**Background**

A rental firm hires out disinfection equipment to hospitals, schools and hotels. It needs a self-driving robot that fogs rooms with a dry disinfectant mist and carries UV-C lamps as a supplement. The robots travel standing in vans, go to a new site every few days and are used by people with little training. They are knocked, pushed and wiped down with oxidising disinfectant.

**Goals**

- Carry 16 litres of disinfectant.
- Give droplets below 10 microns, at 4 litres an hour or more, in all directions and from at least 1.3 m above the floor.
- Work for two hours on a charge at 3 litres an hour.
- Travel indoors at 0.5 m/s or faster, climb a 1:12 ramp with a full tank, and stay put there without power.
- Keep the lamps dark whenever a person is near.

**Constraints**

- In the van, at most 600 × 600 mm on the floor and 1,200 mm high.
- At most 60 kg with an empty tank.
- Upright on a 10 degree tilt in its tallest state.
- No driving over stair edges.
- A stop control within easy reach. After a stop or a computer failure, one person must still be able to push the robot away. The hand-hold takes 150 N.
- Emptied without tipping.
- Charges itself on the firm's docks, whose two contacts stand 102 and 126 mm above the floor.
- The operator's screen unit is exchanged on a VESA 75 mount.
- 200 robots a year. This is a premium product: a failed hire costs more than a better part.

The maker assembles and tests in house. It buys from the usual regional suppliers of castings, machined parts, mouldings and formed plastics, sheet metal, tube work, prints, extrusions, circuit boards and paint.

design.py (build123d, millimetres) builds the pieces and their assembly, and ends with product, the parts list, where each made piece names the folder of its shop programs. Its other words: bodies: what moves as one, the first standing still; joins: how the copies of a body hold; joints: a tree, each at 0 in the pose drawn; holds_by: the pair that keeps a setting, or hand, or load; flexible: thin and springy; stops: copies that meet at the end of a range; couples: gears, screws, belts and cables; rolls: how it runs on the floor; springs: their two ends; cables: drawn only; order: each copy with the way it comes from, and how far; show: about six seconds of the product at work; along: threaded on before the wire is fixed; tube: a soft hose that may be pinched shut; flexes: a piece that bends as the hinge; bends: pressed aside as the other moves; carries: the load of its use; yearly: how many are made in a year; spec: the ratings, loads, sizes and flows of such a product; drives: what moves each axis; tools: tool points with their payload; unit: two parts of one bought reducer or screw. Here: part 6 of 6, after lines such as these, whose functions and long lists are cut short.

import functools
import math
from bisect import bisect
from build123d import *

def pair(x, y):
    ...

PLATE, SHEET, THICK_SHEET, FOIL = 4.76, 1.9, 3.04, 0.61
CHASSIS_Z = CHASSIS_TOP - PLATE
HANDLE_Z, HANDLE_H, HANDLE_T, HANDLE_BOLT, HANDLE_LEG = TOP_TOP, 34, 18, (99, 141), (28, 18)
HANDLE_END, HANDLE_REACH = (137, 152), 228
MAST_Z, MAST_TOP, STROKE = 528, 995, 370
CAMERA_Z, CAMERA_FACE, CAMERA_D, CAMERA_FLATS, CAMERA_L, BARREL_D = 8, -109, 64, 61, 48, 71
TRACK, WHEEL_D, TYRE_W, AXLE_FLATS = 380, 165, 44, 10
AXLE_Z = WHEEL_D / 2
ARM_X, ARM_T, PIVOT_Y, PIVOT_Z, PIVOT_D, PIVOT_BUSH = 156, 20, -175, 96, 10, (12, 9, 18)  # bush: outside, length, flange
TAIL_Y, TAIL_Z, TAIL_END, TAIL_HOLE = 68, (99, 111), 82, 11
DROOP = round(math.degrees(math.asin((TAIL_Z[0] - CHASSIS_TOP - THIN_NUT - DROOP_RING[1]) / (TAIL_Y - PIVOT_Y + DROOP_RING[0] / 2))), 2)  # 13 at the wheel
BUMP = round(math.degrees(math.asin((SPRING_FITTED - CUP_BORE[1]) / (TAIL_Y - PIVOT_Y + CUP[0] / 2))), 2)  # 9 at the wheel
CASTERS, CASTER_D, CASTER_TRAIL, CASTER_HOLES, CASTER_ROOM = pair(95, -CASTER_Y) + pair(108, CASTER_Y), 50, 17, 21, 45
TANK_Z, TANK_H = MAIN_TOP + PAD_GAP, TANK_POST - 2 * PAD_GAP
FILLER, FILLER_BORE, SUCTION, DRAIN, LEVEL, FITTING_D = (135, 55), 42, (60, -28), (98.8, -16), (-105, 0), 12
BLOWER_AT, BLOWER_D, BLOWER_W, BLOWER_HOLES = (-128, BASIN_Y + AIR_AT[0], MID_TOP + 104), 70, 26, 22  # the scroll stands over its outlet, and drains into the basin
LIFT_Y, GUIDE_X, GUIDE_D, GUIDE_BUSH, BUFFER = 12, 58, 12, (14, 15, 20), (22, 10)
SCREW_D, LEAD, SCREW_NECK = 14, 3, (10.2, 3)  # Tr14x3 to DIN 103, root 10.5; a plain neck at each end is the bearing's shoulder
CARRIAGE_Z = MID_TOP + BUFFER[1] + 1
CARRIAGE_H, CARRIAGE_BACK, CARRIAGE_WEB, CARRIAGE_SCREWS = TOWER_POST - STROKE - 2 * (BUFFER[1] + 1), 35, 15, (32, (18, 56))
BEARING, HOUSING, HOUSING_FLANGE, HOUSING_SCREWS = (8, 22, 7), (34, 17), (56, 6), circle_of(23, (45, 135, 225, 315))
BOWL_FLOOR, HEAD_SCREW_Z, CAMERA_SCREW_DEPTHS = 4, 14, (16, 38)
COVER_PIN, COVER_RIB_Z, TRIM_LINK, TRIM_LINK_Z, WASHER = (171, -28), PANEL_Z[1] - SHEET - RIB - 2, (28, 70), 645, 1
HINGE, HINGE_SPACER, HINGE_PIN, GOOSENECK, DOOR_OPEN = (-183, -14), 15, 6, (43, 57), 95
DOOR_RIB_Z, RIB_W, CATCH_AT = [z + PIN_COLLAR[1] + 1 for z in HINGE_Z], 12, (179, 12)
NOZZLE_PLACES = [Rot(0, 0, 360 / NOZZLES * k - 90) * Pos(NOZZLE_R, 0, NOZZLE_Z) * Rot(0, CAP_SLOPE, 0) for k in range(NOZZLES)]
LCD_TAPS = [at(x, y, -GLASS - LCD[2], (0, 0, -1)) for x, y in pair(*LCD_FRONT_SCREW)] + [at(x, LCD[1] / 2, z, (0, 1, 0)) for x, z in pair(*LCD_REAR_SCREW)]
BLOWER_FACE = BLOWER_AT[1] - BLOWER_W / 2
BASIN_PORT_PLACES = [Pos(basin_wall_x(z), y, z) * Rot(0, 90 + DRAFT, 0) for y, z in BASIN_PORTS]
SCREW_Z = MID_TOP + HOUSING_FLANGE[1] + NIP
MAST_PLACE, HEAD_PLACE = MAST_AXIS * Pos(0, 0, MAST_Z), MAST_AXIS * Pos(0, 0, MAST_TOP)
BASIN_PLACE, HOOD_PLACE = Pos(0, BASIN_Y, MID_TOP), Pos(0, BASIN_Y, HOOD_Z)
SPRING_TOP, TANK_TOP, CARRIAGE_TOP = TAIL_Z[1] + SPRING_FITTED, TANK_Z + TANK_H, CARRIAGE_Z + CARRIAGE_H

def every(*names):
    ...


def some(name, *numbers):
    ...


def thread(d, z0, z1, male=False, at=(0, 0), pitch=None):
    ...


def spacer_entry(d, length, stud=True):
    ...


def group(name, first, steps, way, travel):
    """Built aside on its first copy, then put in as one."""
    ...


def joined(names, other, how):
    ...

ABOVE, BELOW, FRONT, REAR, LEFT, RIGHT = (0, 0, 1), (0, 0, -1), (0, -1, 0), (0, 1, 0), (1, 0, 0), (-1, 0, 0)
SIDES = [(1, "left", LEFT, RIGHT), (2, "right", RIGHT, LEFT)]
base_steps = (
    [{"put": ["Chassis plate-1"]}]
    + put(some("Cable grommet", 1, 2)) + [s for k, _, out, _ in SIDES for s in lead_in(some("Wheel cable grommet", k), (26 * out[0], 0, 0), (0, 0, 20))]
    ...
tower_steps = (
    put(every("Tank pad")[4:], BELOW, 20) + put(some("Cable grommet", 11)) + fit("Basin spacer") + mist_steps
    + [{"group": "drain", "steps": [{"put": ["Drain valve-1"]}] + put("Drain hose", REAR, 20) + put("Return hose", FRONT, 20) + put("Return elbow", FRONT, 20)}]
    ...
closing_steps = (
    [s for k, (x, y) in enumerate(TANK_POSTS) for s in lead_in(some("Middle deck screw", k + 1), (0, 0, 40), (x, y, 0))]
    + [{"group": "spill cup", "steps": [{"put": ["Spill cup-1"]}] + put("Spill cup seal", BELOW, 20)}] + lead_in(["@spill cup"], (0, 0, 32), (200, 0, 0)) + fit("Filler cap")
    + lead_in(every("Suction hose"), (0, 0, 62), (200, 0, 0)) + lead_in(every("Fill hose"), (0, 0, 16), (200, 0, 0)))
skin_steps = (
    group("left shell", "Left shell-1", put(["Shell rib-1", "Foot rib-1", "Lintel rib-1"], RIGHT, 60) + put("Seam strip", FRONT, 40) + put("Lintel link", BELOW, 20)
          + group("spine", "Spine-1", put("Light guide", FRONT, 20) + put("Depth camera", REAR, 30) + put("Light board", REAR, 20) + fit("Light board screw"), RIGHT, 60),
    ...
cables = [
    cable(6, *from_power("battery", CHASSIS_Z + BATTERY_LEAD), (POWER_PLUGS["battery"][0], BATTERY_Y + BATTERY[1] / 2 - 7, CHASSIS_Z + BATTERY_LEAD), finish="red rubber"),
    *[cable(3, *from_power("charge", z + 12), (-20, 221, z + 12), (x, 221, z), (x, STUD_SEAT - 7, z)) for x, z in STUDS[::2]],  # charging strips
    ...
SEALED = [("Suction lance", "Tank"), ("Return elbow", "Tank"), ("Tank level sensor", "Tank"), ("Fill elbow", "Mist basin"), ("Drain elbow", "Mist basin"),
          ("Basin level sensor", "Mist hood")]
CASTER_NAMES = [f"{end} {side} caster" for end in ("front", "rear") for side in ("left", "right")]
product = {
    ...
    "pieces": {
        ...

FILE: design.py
        "Intake screw": {"bought": "ISO7380 M4x8", "material": "stainless steel 304", "finish": "stainless steel"},
        "Pump": {"bought": "peristaltic pump 24 V 6 W, 10 l/h, with suppression capacitors", "material": "PA6", "finish": "blue plastic", "grams": 140},
        "Drain valve": {"bought": "direct-acting solenoid valve 24 V 4 W, normally open, EPDM, for 8 mm tube", "material": "PP", "finish": "black plastic", "grams": 80},
        "Door catch": {"bought": "magnetic catch 20 N, pull to open, with door switch", "material": "PA6", "finish": "black plastic", "grams": 14},
        "Valve screw": {"bought": "ISO7380 M3x8", "material": "stainless steel 304", "finish": "stainless steel"},
        "Boost converter": {"bought": "DC converter 24 to 48 V 400 W with enable input", "material": "aluminium", "finish": "aluminium", "grams": 480},
        "Pump screw, thread lock": {"bought": "ISO7380 M4x8", "material": "stainless steel 304", "finish": "stainless steel"},
        "Suction hose": {"bought": "polyethylene tube 8 x 5, cut to length", "material": "LDPE", "finish": "#cfe3ee plastic", "flexible": True, "tube": 8},
        "Fill hose": {"bought": "polyethylene tube 8 x 5, cut to length", "material": "LDPE", "finish": "#cfe3ee plastic", "flexible": True, "tube": 8},
        "Drain hose": {"bought": "polyethylene tube 8 x 5, cut to length", "material": "LDPE", "finish": "#cfe3ee plastic", "flexible": True, "tube": 8},
        "Return hose": {"bought": "polyethylene tube 8 x 5, cut to length", "material": "LDPE", "finish": "#cfe3ee plastic", "flexible": True, "tube": 8},
        "Wheel cable grommet": {"bought": "slide-in U grommet for a 20 mm notch, self-adhesive", "material": "rubber EPDM", "finish": "black rubber", "grams": 1},
        "Cable grommet": {"bought": "open grommet 19x22", "material": "rubber EPDM", "finish": "black rubber", "grams": 1},
        "Slot nut": {"bought": "slot nut M5 with spring ball for a 6 mm slot", "material": "stainless steel 304", "finish": "stainless steel", "grams": 2, "threads": [thread(5, -0.3, -5.4)]},
        "Top deck": {"folder": "top_deck", "material": "aluminium 5052-H32", "finish": "aluminium"},
        "Handle nut": {"bought": "CLINCH M6"},
        "Shoulder rail": {"folder": "shoulder_rail", "material": "aluminium 6061-T6", "finish": "aluminium"},
        "Rail screw": {"bought": "ISO7380 M4x12", "material": "stainless steel 304", "finish": "stainless steel"},
        "Top deck screw": {"bought": "ISO7380 M6x16", "material": "stainless steel 304", "finish": "stainless steel"},
        "Guide rod screw": {"bought": "low flat-head socket screw M6x16, head 13 x 2", "material": "stainless steel 304", "finish": "stainless steel", "grams": 5, "threads": [thread(6, 0, -16, True)]},
        "Top bearing inner ring": {"bought": "BEARING 608"},
        "Top bearing outer ring": {"bought": "BEARING 608"},
        "Top bearing holder": {"folder": "top_bearing_holder", "material": "aluminium 6061-T6", "finish": "aluminium"},
        "Holder screw": {"bought": "ISO7380 M4x16", "material": "stainless steel 304", "finish": "stainless steel"},
        "Mast column": {"folder": "mast_column", "material": "aluminium 6063-T6", "finish": "#c9cbcd paint"},
        "Lamp reflector": {"folder": "lamp_reflector", "material": "aluminium 5052-H32", "finish": "aluminium"},
        "Lead grommet": {"bought": "sleeve grommet 6x8", "material": "silicone", "finish": "black rubber", "grams": 0.15},
        "Lamp holder": {"bought": "G5 push-on lamp socket", "material": "PBT-GF30 V0", "finish": "white plastic", "grams": 6},
        "Lamp holder screw": {"bought": "ISO7380 M3x8", "material": "stainless steel 304", "finish": "stainless steel"},
        "UV lamp": {"bought": "UV-C tube T5 8 W, 288 mm, G5, in a shatterproof FEP sleeve", "material": "glass", "finish": "#dfe8f5 plastic", "grams": 28},
        "Lamp boot": {"bought": "sealing sleeve for a T5 tube in a G5 socket", "material": "silicone", "finish": "white plastic", "grams": 1},
        "Lower channel plug": {"folder": "lower_channel_plug", "material": "ASA", "finish": "#c9cbcd paint"},
        "Upper channel plug": {"folder": "upper_channel_plug", "material": "ASA", "finish": "#c9cbcd paint"},
        "Lamp window": {"folder": "lamp_window", "material": "acrylic", "finish": "#1f4fd0 plastic"},
        "Channel plug screw": {"bought": "ISO7380 M3x25", "material": "stainless steel 304", "finish": "stainless steel"},
        "Mast bracket": {"folder": "mast_bracket", "material": "stainless steel 304", "finish": "stainless steel"},
        "Mast foot screw, thread lock": {"bought": "ISO7380 M5x16", "material": "stainless steel 304", "finish": "stainless steel"},
        "Carriage screw, thread lock": {"bought": "ISO4762 M5x20", "material": "stainless steel 304", "finish": "stainless steel"},
        "Riser clamp": {"bought": "saddle clamp for four 4 mm cables, M3", "material": "PA6", "finish": "black plastic", "grams": 2, "threads": [thread(3, 0, 6.4)]},
        "Riser clamp screw": {"bought": "ISO7380 M3x10", "material": "stainless steel 304", "finish": "stainless steel"},
        "Chain guide": {"folder": "chain_guide", "material": "aluminium 5052-H32", "finish": "aluminium"},
        "Chain guide nut": {"bought": "CLINCH M4"},
        "Chain guide screw": {"bought": "ISO7380 M4x8", "material": "stainless steel 304", "finish": "stainless steel"},
        "Chain end": {"bought": "end bracket with tie comb of a drag chain 7 x 25, R30, 320 mm long", "material": "PA6", "finish": "black plastic", "grams": 4},
        "Chain end nut": {"bought": "CLINCH M3"},
        "Chain end screw": {"bought": "ISO7380 M3x8", "material": "stainless steel 304", "finish": "stainless steel"},
        "Bond lug": {"bought": "ring terminal M3 for 1 mm2 wire", "material": "copper", "finish": "nickel", "grams": 0.15},
        "Bond screw": {"bought": "ISO7380 M3x6", "material": "stainless steel 304", "finish": "stainless steel"},
        "Glide pad": {"folder": "glide_pad", "material": "felt", "finish": "black rubber"},
        "Collar": {"folder": "collar", "material": "resin", "finish": "#a9abad paint"},
        "Collar seal": {"bought": "self-adhesive EPDM foam tape 10 x 4, cut to length", "material": "foam", "finish": "black rubber", "grams": 3},
        "Mast wiper": {"folder": "mast_wiper", "material": "rubber EPDM", "finish": "#a9abad plastic"},
        "Collar screw": {"bought": "button head screw M5x12 with a captive washer", "material": "stainless steel 304", "finish": "stainless steel", "grams": 3.1, "threads": [thread(5, -WASHER, -12, True)]},
        "Left panel": {"folder": "left_panel", "material": "aluminium 5052-H32", "finish": "aluminium"},
        "Right panel": {"folder": "right_panel", "material": "aluminium 5052-H32", "finish": "aluminium"},
        "Ballast nut": {"bought": "CLINCH M4"},
        "Seam nut": {"bought": "CLINCH M4"},
        "Cover nut": {"bought": "CLINCH M5"},
        "Cover pin, thread lock": {"bought": "threaded locating pin 6 x 12 with collar, M5, hexagon socket", "material": "stainless steel 304", "finish": "stainless steel", "grams": 4, "threads": [thread(5, 0, -6, True)]},
        "Hinge nut": {"bought": "CLINCH M5"},
        "Ballast": {"bought": "lamp ballast 24 V for a T5 8 W tube", "material": "PC V0", "finish": "white plastic", "grams": 90},
        "Ballast screw": {"bought": "ISO7380 M4x8", "material": "stainless steel 304", "finish": "stainless steel"},
        "Panel screw": {"bought": "button head screw M5x8 with a captive washer", "material": "stainless steel 304", "finish": "stainless steel", "grams": 2.6, "threads": [thread(5, -WASHER, -8, True)]},
        "Board tray": {"folder": "board_tray", "material": "aluminium 5052-H32", "finish": "aluminium"},
        "Tray nut": {"bought": "CLINCH M4"},
        "Board nut": {"bought": "CLINCH M3"},
        "Limit switch": {"bought": "inductive proximity sensor 24 V, 4 mm range", "material": "PBT-GF30", "finish": "yellow plastic", "grams": 12, "threads": [thread(3, 0, 6, at=p) for p in pair(11, 0)]},
        "Limit switch screw": {"bought": "ISO7380 M3x6", "material": "stainless steel 304", "finish": "stainless steel"},
        "Computer": {"bought": "fanless navigation computer 24 V 25 W with IMU, CAN and audio amplifier", "material": "aluminium", "finish": "black paint", "grams": 900},
        "Router": {"bought": "wireless router 12 V 3 W", "material": "ABS", "finish": "white plastic", "grams": 110},
        "Computer screw": {"bought": "ISO7380 M4x8", "material": "stainless steel 304", "finish": "stainless steel"},
        "Control board spacer": spacer_entry(3, 10),
        "Control board": {"folder": "control_board", "material": "FR4", "finish": "green paint"},
        "Control board screw": {"bought": "ISO7380 M3x6", "material": "stainless steel 304", "finish": "stainless steel"},
        "Tray screw": {"bought": "button head screw M5x8 with a captive washer", "material": "stainless steel 304", "finish": "stainless steel", "grams": 2.6, "threads": [thread(5, -WASHER, -8, True)]},
        "Hinge spacer": spacer_entry(5, 15),
        "Middle deck screw": {"bought": "ISO7380 M6x16", "material": "stainless steel 304", "finish": "stainless steel"},
        "Left shell": {"folder": "left_shell", "material": "ABS", "finish": "white paint"},
        "Right shell": {"folder": "right_shell", "material": "ABS", "finish": "white paint"},
        "Shell rib": {"folder": "shell_rib", "material": "ABS", "finish": "white plastic"},
        "Foot rib": {"folder": "foot_rib", "material": "ABS", "finish": "white plastic"},
        "Seam strip": {"folder": "seam_strip", "material": "resin", "finish": "white plastic"},
        "Lintel rib": {"folder": "lintel_rib", "material": "ABS", "finish": "white plastic"},
        "Lintel link": {"folder": "lintel_link", "material": "aluminium 5052-H32", "finish": "aluminium"},
        "Lintel bracket": {"folder": "lintel_bracket", "material": "aluminium 5052-H32", "finish": "aluminium"},
        "Lintel nut": {"bought": "CLINCH M4"},
        "Lintel bracket screw": {"bought": "ISO7380 M4x8", "material": "stainless steel 304", "finish": "stainless steel"},
        "Lintel screw": {"bought": "ISO7380 M4x12", "material": "stainless steel 304", "finish": "stainless steel"},
        "Foot rib screw": {"bought": "ISO7380 M4x10", "material": "stainless steel 304", "finish": "stainless steel"},
        "Spine": {"folder": "spine", "material": "resin", "finish": "black paint"},
        "Light guide": {"folder": "light_guide", "material": "resin", "finish": "#19c8f0 plastic"},
        "Light board": {"folder": "light_board", "material": "FR4", "finish": "white paint"},
        "Light board screw": {"bought": "TAPPING 2.9x9.5"},
        "Depth camera": {"bought": "depth camera module, USB 5 V 2 W", "material": "PC", "finish": "dark grey plastic", "grams": 25},
        "Shell screw": {"bought": "ISO7380 M4x12", "material": "stainless steel 304", "finish": "stainless steel"},
        "Door": {"folder": "door", "material": "ABS", "finish": "white paint"},
        "Door pull": {"bought": "flush finger pull for a 25 mm hole, snap-in", "material": "PA6", "finish": "white plastic", "grams": 3},
        "Lower door rib": {"folder": "lower_door_rib", "material": "aluminium 5052-H32", "finish": "aluminium"},
        "Upper door rib": {"folder": "upper_door_rib", "material": "aluminium 5052-H32", "finish": "aluminium"},
        "Hinge bush": {"bought": "flanged polymer plain bush 6x8x4.5", "material": "acetal (POM)", "finish": "grey plastic", "grams": 0.3},
        "Door keeper": {"bought": "steel keeper plate for a magnetic catch", "material": "steel", "finish": "zinc steel", "grams": 2},
        "Hinge pin, thread lock": {"bought": "threaded locating pin 6 x 12 with collar and ring groove, M5, hexagon socket", "material": "stainless steel 304", "finish": "stainless steel", "grams": 4, "threads": [thread(5, 0, -6, True)]},
        "Hinge clip": {"bought": "DIN6799 5"},
        "Front shell": {"folder": "front_shell", "material": "ABS", "finish": "white paint"},
        "Rear shell": {"folder": "rear_shell", "material": "ABS", "finish": "white paint"},
        "Front trim": {"folder": "front_trim", "material": "ABS", "finish": "black plastic"},
        "Rear trim": {"folder": "rear_trim", "material": "ABS", "finish": "black plastic"},
        "Presence sensor": {"bought": "60 GHz FMCW presence radar for moving platforms 12 V 0.6 W, 120 degrees, 6 m, takes speed and yaw rate on CAN, contact closed while nobody is near", "material": "ABS", "finish": "black plastic", "grams": 8},
        "Brake release button": {"bought": "momentary push switch 19 mm, snap-in, sealed, 24 V 3 A", "material": "PC", "finish": "dark grey plastic", "grams": 10},
        "Seam rib": {"folder": "seam_rib", "material": "ABS", "finish": "white plastic"},
        "Cover rib": {"folder": "cover_rib", "material": "ABS", "finish": "white plastic"},
        "Cover screw": {"bought": "ISO7380 M4x16", "material": "stainless steel 304", "finish": "stainless steel"},
        "Trim link": {"folder": "trim_link", "material": "ABS", "finish": "black plastic"},
        "Chest panel": {"folder": "chest_panel", "material": "resin", "finish": "black paint"},
        "Cover insert": {"bought": "flanged knurled brass insert M4, for thin plastic walls", "material": "brass C360", "finish": "brass", "grams": 0.9, "threads": [thread(4, 3.8, -1.2)]},
        "Indicator lens": {"folder": "indicator_lens", "material": "acrylic", "finish": "#19c8f0 plastic"},
        "Indicator lamp": {"bought": "LED module 12 V 0.3 W with resistor", "material": "PC", "finish": "white plastic", "grams": 2},
        "Stop button": {"bought": "emergency stop button 22 mm, 38 mm mushroom, two normally closed contacts", "material": "PA6", "finish": "#c00d08 plastic", "grams": 25, "threads": [thread(22, -2, -17, True, pitch=1)]},
        "Stop button contacts": {"bought": "ring nut and contact block for a 22 mm stop button, 2 NC, 24 V 3 A", "material": "PA6", "finish": "black plastic", "grams": 25, "threads": [thread(22, 0, -13, pitch=1)]},
        "Seam screw": {"bought": "ISO7380 M4x12", "material": "stainless steel 304", "finish": "stainless steel"},
        "Handle": {"folder": "handle", "material": "PA6-GF30", "finish": "#e4e4e4 plastic"},
        "Handle sleeve": {"bought": "spacer sleeve 6.4x10x18", "material": "stainless steel 304", "finish": "stainless steel", "grams": 7},
        "Handle washer": {"bought": "large washer ISO 7093, 6.4x18x1.6", "material": "stainless steel 304", "finish": "stainless steel", "grams": 2.8},
        "Handle screw": {"bought": "ISO7380 M6x30", "material": "stainless steel 304", "finish": "stainless steel"},
        "Shoulder": {"folder": "shoulder", "material": "ABS", "finish": "#a9abad paint"},
        "Top panel": {"folder": "top_panel", "material": "acrylic", "finish": "black plastic"},
        "Screen tray": {"folder": "screen_tray", "material": "resin", "finish": "white paint"},
        "Screen screw": {"bought": "ISO7380 M4x16", "material": "stainless steel 304", "finish": "stainless steel"},
        "Touchscreen": {"bought": "12.1 inch open-frame touchscreen with cover glass and rim gasket, 12 V 8 W", "material": "glass", "finish": "black plastic", "grams": 780, "threads": [{"male": False, "d": 3, "pitch": 0.5, "from": list(p.position), "to": list((p * Pos(0, 0, -6)).position)} for p in LCD_TAPS]},
        "Touchscreen screw": {"bought": "ISO7380 M3x8", "material": "stainless steel 304", "finish": "stainless steel"},
        "Head bowl": {"folder": "head_bowl", "material": "resin", "finish": "white paint"},
        "Head camera": {"bought": "dual-lens visible and thermal camera, 12 V 4 W", "material": "PC", "finish": "black plastic", "grams": 170, "threads": [{"male": False, "d": 3, "pitch": 0.5, "from": [0, -CAMERA_FLATS / 2, -y], "to": [0, 6 - CAMERA_FLATS / 2, -y]} for y in CAMERA_SCREW_DEPTHS]},
        "Camera screw": {"bought": "ISO7380 M3x6", "material": "stainless steel 304", "finish": "stainless steel"},
        "Mast top screw": {"bought": "ISO7380 M5x16", "material": "stainless steel 304", "finish": "stainless steel"},
        "Manifold": {"folder": "manifold", "material": "PVC", "finish": "grey plastic"},
        "Spray tube": {"folder": "spray_tube", "material": "PVC", "finish": "grey plastic"},
        "Head band": {"folder": "head_band", "material": "resin", "finish": "#a9abad paint"},
        "Head cap": {"folder": "head_cap", "material": "resin", "finish": "white paint"},
        "Head cover": {"folder": "head_cover", "material": "acrylic", "finish": "dark grey plastic"},
        "Head screw": {"bought": "TAPPING 2.9x25"},
        "Nozzle": {"folder": "nozzle", "material": "PP", "finish": "white plastic"},
    },
    "bodies": {
        "frame": ["Chassis plate-1"],
        **{f"{side} arm": some("Pivot bush", 2 * k - 1, 2 * k) + [f"{n}-{k}" for n in ("Swing arm", "Hub motor stator", "Hub motor brake", "Axle washer", "Axle nut, thread lock")]
           + some("Anti-roll bar screw, thread lock", 2 * k - 1, 2 * k) + every("Anti-roll bar") * (k == 1) for k, side, *_ in SIDES},
        **{f"{side} wheel": some("Hub motor wheel", k) for k, side, *_ in SIDES},
        **{name: some("Caster fork", k + 1) for k, name in enumerate(CASTER_NAMES)},
        **{name + " wheel": some("Caster wheel", k + 1) for k, name in enumerate(CASTER_NAMES)},
        "lift screw": every("Lead screw", "Thrust bearing inner ring", "Top bearing inner ring", "Bearing nut, thread lock", "Coupling", "Lift motor shaft"),
        "mast": every("Lift carriage", "Guide bush", "Lead nut", "Limit flag", "Nut screw", "Flag screw", "Mast column", "Lamp reflector", "Lead grommet", "Lamp holder",
                      "Lamp holder screw", "UV lamp", "Riser clamp", "Riser clamp screw", "Mast bracket", "Mast foot screw, thread lock", "Carriage screw, thread lock", "Head bowl", "Head camera", "Camera screw",
                      "Mast top screw", "Manifold", "Spray tube", "Head band", "Head cap", "Head cover", "Head screw", "Nozzle",
                      "Lamp boot", "Bond lug", "Bond screw", "Lower channel plug", "Upper channel plug", "Lamp window", "Channel plug screw") + some("Chain end", 1) + some("Chain end screw", 1, 2),
        "door": every("Door", "Door pull", "Lower door rib", "Upper door rib", "Door keeper", "Hinge bush"),
    },
    "joins": [
        *[[f"Pivot bush-{k + 1}", f"Swing arm-{k // 2 + 1}", "press"] for k in range(4)],
        *joined(["Front insert"], "Bottom ring-1", "glue"), *joined(["Cliff sensor", "Forward cliff sensor"], "Bottom ring-1", "press"),
        *joined(["Skirt rib", "Slot floor"], "Skirt-1", "glue"), *joined(["Hatch insert"], "Skirt-1", "press"),
        *joined(["Ultrasonic sensor"], "Skirt-1", "press"), *joined(["Power switch", "Charger socket"], "Skirt-1", "snap"),
        *[[f"Strip stud-{k + 1}", f"Charging strip-{k // 2 + 1}", "press"] for k in range(4)],
        *joined(["Light line"], "Main deck-1", "glue"), *joined(["LED strip"], "Light line-1", "glue"),  # elastic adhesive
        *joined(["Filler neck", "Tank outlet"], "Tank-1", "weld"),  # spin weld
        ["Spill cup seal-1", "Filler neck-1", "press"], ["Spill cup seal-1", "Spill cup-1", "press"], *joined(["Spill cup", "Spill tube grommet"], "Spill tube-1", "press"),
        ["Spill tube grommet-1", "Chassis plate-1", "press"], ["Spill tube grommet-2", "Main deck-1", "press"],
        ["Overflow grommet-1", "Tank-1", "press"], ["Small grommet-1", "Mist hood-1", "press"],
        *[[f"{name}-1", f"Port seal-{k + 1}", "press"] for k, names in enumerate(SEALED) for name in names],  # the fittings are barbed
        *[[f"Tank pad-{k + 1}", "Main deck-1" if k < 4 else "Middle deck-1", "glue"] for k in range(8)],  # self-adhesive
        *[[f"Battery pad-{k + 1}", f"Battery strap-{k // 2 + 1}", "glue"] for k in range(4)],  # self-adhesive
        *joined(["Glide pad", "Collar seal", "Mast wiper"], "Collar-1", "glue"), ["Blower seal-1", "Blower-1", "glue"], ["Intake seal-1", "Intake duct-1", "glue"],  # self-adhesive
        ["Hinge bush-1", "Lower door rib-1", "press"], ["Hinge bush-2", "Upper door rib-1", "press"],
        ["Door pull-1", "Door-1", "snap"], ["Hinge clip-1", "Hinge pin, thread lock-2", "snap"],
        ["Coupling-1", "Lead screw-1", "clamp"], ["Coupling-1", "Lift motor shaft-1", "clamp"],
        ["Top bearing inner ring-1", "Lead screw-1", "press"],
        *[[f"End buffer-{k + 1}", f"Guide rod-{k % 2 + 1}", "press"] for k in range(4)],
        *joined(["Guide bush"], "Lift carriage-1", "press"),
        *[[f"{hose} hose-1", f"{end}-1", "press"] for hose, *ends in (("Suction", "Suction lance", "Pump"), ("Fill", "Pump", "Fill elbow"),
          ("Drain", "Drain elbow", "Drain valve"), ("Return", "Drain valve", "Return elbow")) for end in ends],  # held by the collets of push-in fittings
        *joined(["Tank outlet", "Drain coupler"], "Outlet hose-1", "press"), *joined(["Hose clamp"], "Outlet hose-1", "crimp"),
        *[[f"Cable grommet-{k + 1}", f"{host}-1", "press"]
          for k, host in enumerate(["Chassis plate"] * 2 + ["Main deck"] * 2 + ["Top deck", "Left panel", "Right panel"] + ["Board tray"] * 3 + ["Middle deck"])],
        *joined(["Wheel cable grommet"], "Chassis plate-1", "glue"), ["Deck plug-1", "Main deck-1", "press"],
        *[[f"Pivot clip-{k}", f"Pivot pin-{k}", "snap"] for k in (1, 2)],
        *[[f"Droop stop-{k}", f"Spring rod-{k}", "press"] for k in (1, 2)],
        ["Standpipe-1", "Mist hood-1", "glue"], ["Duct gland-1", "Standpipe-1", "glue"], ["Spray tube-1", "Manifold-1", "glue"],  # solvent cement
        *joined(["Nozzle"], "Manifold-1", "snap"),
        *joined(["Handle nut"], "Top deck-1", "press"), *joined(["Tray nut", "Board nut"], "Board tray-1", "press"),
        *[[f"{n}-{k + 1}", ("Left panel-1", "Right panel-1")[k // 2], "press"] for n in ("Ballast nut", "Seam nut") for k in range(4)],
        *joined(["Hinge nut"], "Right panel-1", "press"), ["Cover nut-1", "Left panel-1", "press"], ["Cover nut-2", "Right panel-1", "press"],
        *joined(["Lead grommet"], "Mast column-1", "press"), *joined(["Chain guide nut", "Chain end nut"], "Chain guide-1", "press"),
        *[[f"Lamp boot-{k + 1}", f"UV lamp-{k // 2 + 1}", "press"] for k in range(4)],
        *[[f"UV lamp-{k // 2 + 1}", f"Lamp holder-{k + 1}", "press"] for k in range(4)],  # its pins are gripped by spring contacts
        *[[f"{rib} rib-{k}", f"{side.title()} shell-1", "glue"] for rib in ("Shell", "Foot", "Lintel") for k, side, *_ in SIDES],
        *joined(["Spine", "Seam strip"], "Left shell-1", "glue"), ["Lintel link-1", "Lintel rib-1", "glue"],
        *[[f"Lintel nut-{k + 1}", host, "press"] for k, host in enumerate(every("Lintel bracket") + ["Left panel-1"] * 2 + ["Right panel-1"] * 2)],
        *[[f"Cover rib-{k}", f"Cover pin, thread lock-{k}", "snap"] for k in (1, 2)], *joined(["Cover insert"], "Chest panel-1", "press"),
        *[[copy, "Rear shell-1" if k < 3 else "Front shell-1", "glue"] for k, copy in enumerate(every("Presence sensor"))],
        ["Brake release button-1", "Rear shell-1", "snap"], *[[f"Lamp window-{k}", f"Upper channel plug-{k}", "glue"] for k in (1, 2)],
        *joined(["Light guide", "Depth camera"], "Spine-1", "glue"),
        *joined(["Lower door rib", "Upper door rib"], "Door-1", "glue"), ["Door keeper-1", "Lower door rib-1", "glue"],  # toughened acrylic adhesive
        *joined(["Chest panel", "Cover rib"], "Front shell-1", "glue"), *joined(["Rear trim", "Seam rib"], "Rear shell-1", "glue"),
        *joined(["Trim link"], "Front trim-1", "glue"), *joined(["Trim link"], "Rear trim-1", "glue"),
        ["Indicator lens-1", "Chest panel-1", "glue"], ["Indicator lamp-1", "Indicator lens-1", "glue"],
        ["Top panel-1", "Shoulder-1", "glue"], ["Head cover-1", "Head cap-1", "glue"],  # double-sided tape
    ],
    "joints": [
        {"name": "left suspension", "type": "hinge", "on": "frame", "moves": "left arm", "at": [ARM_X, PIVOT_Y, PIVOT_Z], "axis": [1, 0, 0], "range": [-DROOP, BUMP]},
        {"name": "right suspension", "type": "hinge", "on": "left arm", "moves": "right arm", "at": [-ARM_X, PIVOT_Y, PIVOT_Z], "axis": [1, 0, 0], "range": [-DROOP, BUMP],
         "flexes": "Anti-roll bar-1"},  # on a pin of its own; it swings with the left arm, and differs from it by the bar's twist
        *[{"name": f"{side} wheel", "type": "hinge", "on": f"{side} arm", "moves": f"{side} wheel", "at": [out[0] * TRACK / 2, 0, AXLE_Z], "axis": [1, 0, 0]}
          for _, side, out, _ in SIDES],
        *[{"name": name, "type": "hinge", "on": "frame", "moves": name, "at": [x, y, CHASSIS_Z - 10], "axis": [0, 0, 1]} for name, (x, y) in zip(CASTER_NAMES, CASTERS)],
        *[{"name": name + " wheel", "type": "hinge", "on": name, "moves": name + " wheel", "at": [x, y - CASTER_TRAIL, CASTER_D / 2], "axis": [1, 0, 0]}
          for name, (x, y) in zip(CASTER_NAMES, CASTERS)],
        {"name": "lift", "type": "slide", "on": "frame", "moves": "mast", "at": [0, LIFT_Y, CARRIAGE_Z + CARRIAGE_H / 2], "axis": [0, 0, 1], "range": [0, STROKE]},
        {"name": "lift screw", "type": "hinge", "on": "frame", "moves": "lift screw", "at": [0, LIFT_Y, SCREW_Z - BEARING[2]], "axis": [0, 0, 1]},
        {"name": "door", "type": "hinge", "on": "frame", "moves": "door", "at": [*HINGE, DOOR_RIB_Z[0] + PLATE / 2], "axis": [0, 0, 1], "range": [0, DOOR_OPEN],
         "holds_by": "hand"},  # shut, its magnetic catch holds it
    ],
    "stops": [
        {"joint": "lift", "at": 0, "between": ["Guide bush-1", "End buffer-1"]},
        {"joint": "lift", "at": STROKE, "between": ["Guide bush-3", "End buffer-3"]},
        {"joint": "door", "at": 0, "between": ["Door keeper-1", "Door catch-1"]},
        {"joint": "door", "at": DOOR_OPEN, "between": ["Lower door rib-1", "Hinge pin, thread lock-3"]},
        *[{"joint": f"{side} suspension", "at": angle, "between": [f"Swing arm-{k}", f"{stop}-{k}"]}
          for k, side, *_ in SIDES for angle, stop in ((BUMP, "Spring cup"), (-DROOP, "Droop stop"))],
    ],
    "couples": [{"follows": "lift screw", "drive": "lift", "ratio": -360 / LEAD, "between": ["Lead screw-1", "Lead nut-1"], "unit": True}],
    "bends": [["Mast wiper-1", copy] for copy in every("Mast column", "Lower channel plug", "Upper channel plug")],
    "springs": [{"copy": f"Suspension spring-{k}", "from": [f"{side} arm", [out[0] * ARM_X, TAIL_Y, TAIL_Z[1]]], "to": ["frame", [out[0] * ARM_X, TAIL_Y, SPRING_TOP]]}
                for k, side, out, _ in SIDES],
    "rolls": {"along": [0, -1, 0], "wheels": [[f"{side} wheel", f"Hub motor wheel-{k}"] for k, side, *_ in SIDES]
              + [[name + " wheel", f"Caster wheel-{k + 1}"] for k, name in enumerate(CASTER_NAMES)]},
    "drives": [
        *[{"joint": f"{side} wheel", "by": [f"Hub motor stator-{k}", f"Hub motor wheel-{k}"], "rated": 5, "peak": 12, "speed": 417, "brake": True} for k, side, *_ in SIDES],
        {"joint": "lift", "by": ["Lift motor-1", "Lift motor shaft-1"], "rated": 150, "peak": 400, "speed": 24, "brake": False},  # the friction of screw and gearbox holds the mast
    ],
    "tools": [{"on": "Tank-1", "at": [0, -60, TANK_Z + TANK_H / 2], "payload_kg": 16}],
    "carries": [{"on": ["Tank-1"], "newtons": 160}],
    "cables": cables,
    "order": base_steps + group("tower", "Middle deck-1", tower_steps, ABOVE, 200) + closing_steps + skin_steps,
    "show": [
        {"move": {"door": 70}, "seconds": 0.8}, {"move": {"door": 0}, "seconds": 0.8},
        {"move": {"roll": 400, **{name: 180 for name in CASTER_NAMES}}, "seconds": 1.4},
        {"move": {"lift": STROKE}, "seconds": 1.6}, {"light": True, "seconds": 0.4},
        {"move": {"roll": 900}, "seconds": 1.4}, {"move": {"lift": 0}, "seconds": 1.2},
    ],
    # It draws 450 W with full mist and both lamps; the two hours hold at the usual 3 l/h, which takes about 320 W.
    "spec": {"grams": 54000, "size": [512, 518, 1087], "volts": 25.6, "watts": 450, "run_hours": 2, "mates": [["Screen tray-1", "VESA 75"]],
             "work": [{"drive": "lift", "by": "motor", "out": "lift", "travel": STROKE, "newtons": 50, "rated": 150}],
             "flows": [{"of": "air", "bar": 0.002, "in": [BLOWER_AT[0], BLOWER_FACE + 4, BLOWER_AT[2]], "out": list((HEAD_PLACE * NOZZLE_PLACES[0]).position), "bore": 12},
                       {"of": "water", "bar": 0.3, "in": [*SUCTION, TANK_Z + 14], "out": list((BASIN_PLACE * BASIN_PORT_PLACES[0]).position), "bore": 4}],
             "loads": [{"on": "Handle-1", "newtons": 150, "way": [0, -1, 0], "at": [0, HANDLE_REACH, HANDLE_Z + HANDLE_H / 2]}]},
}
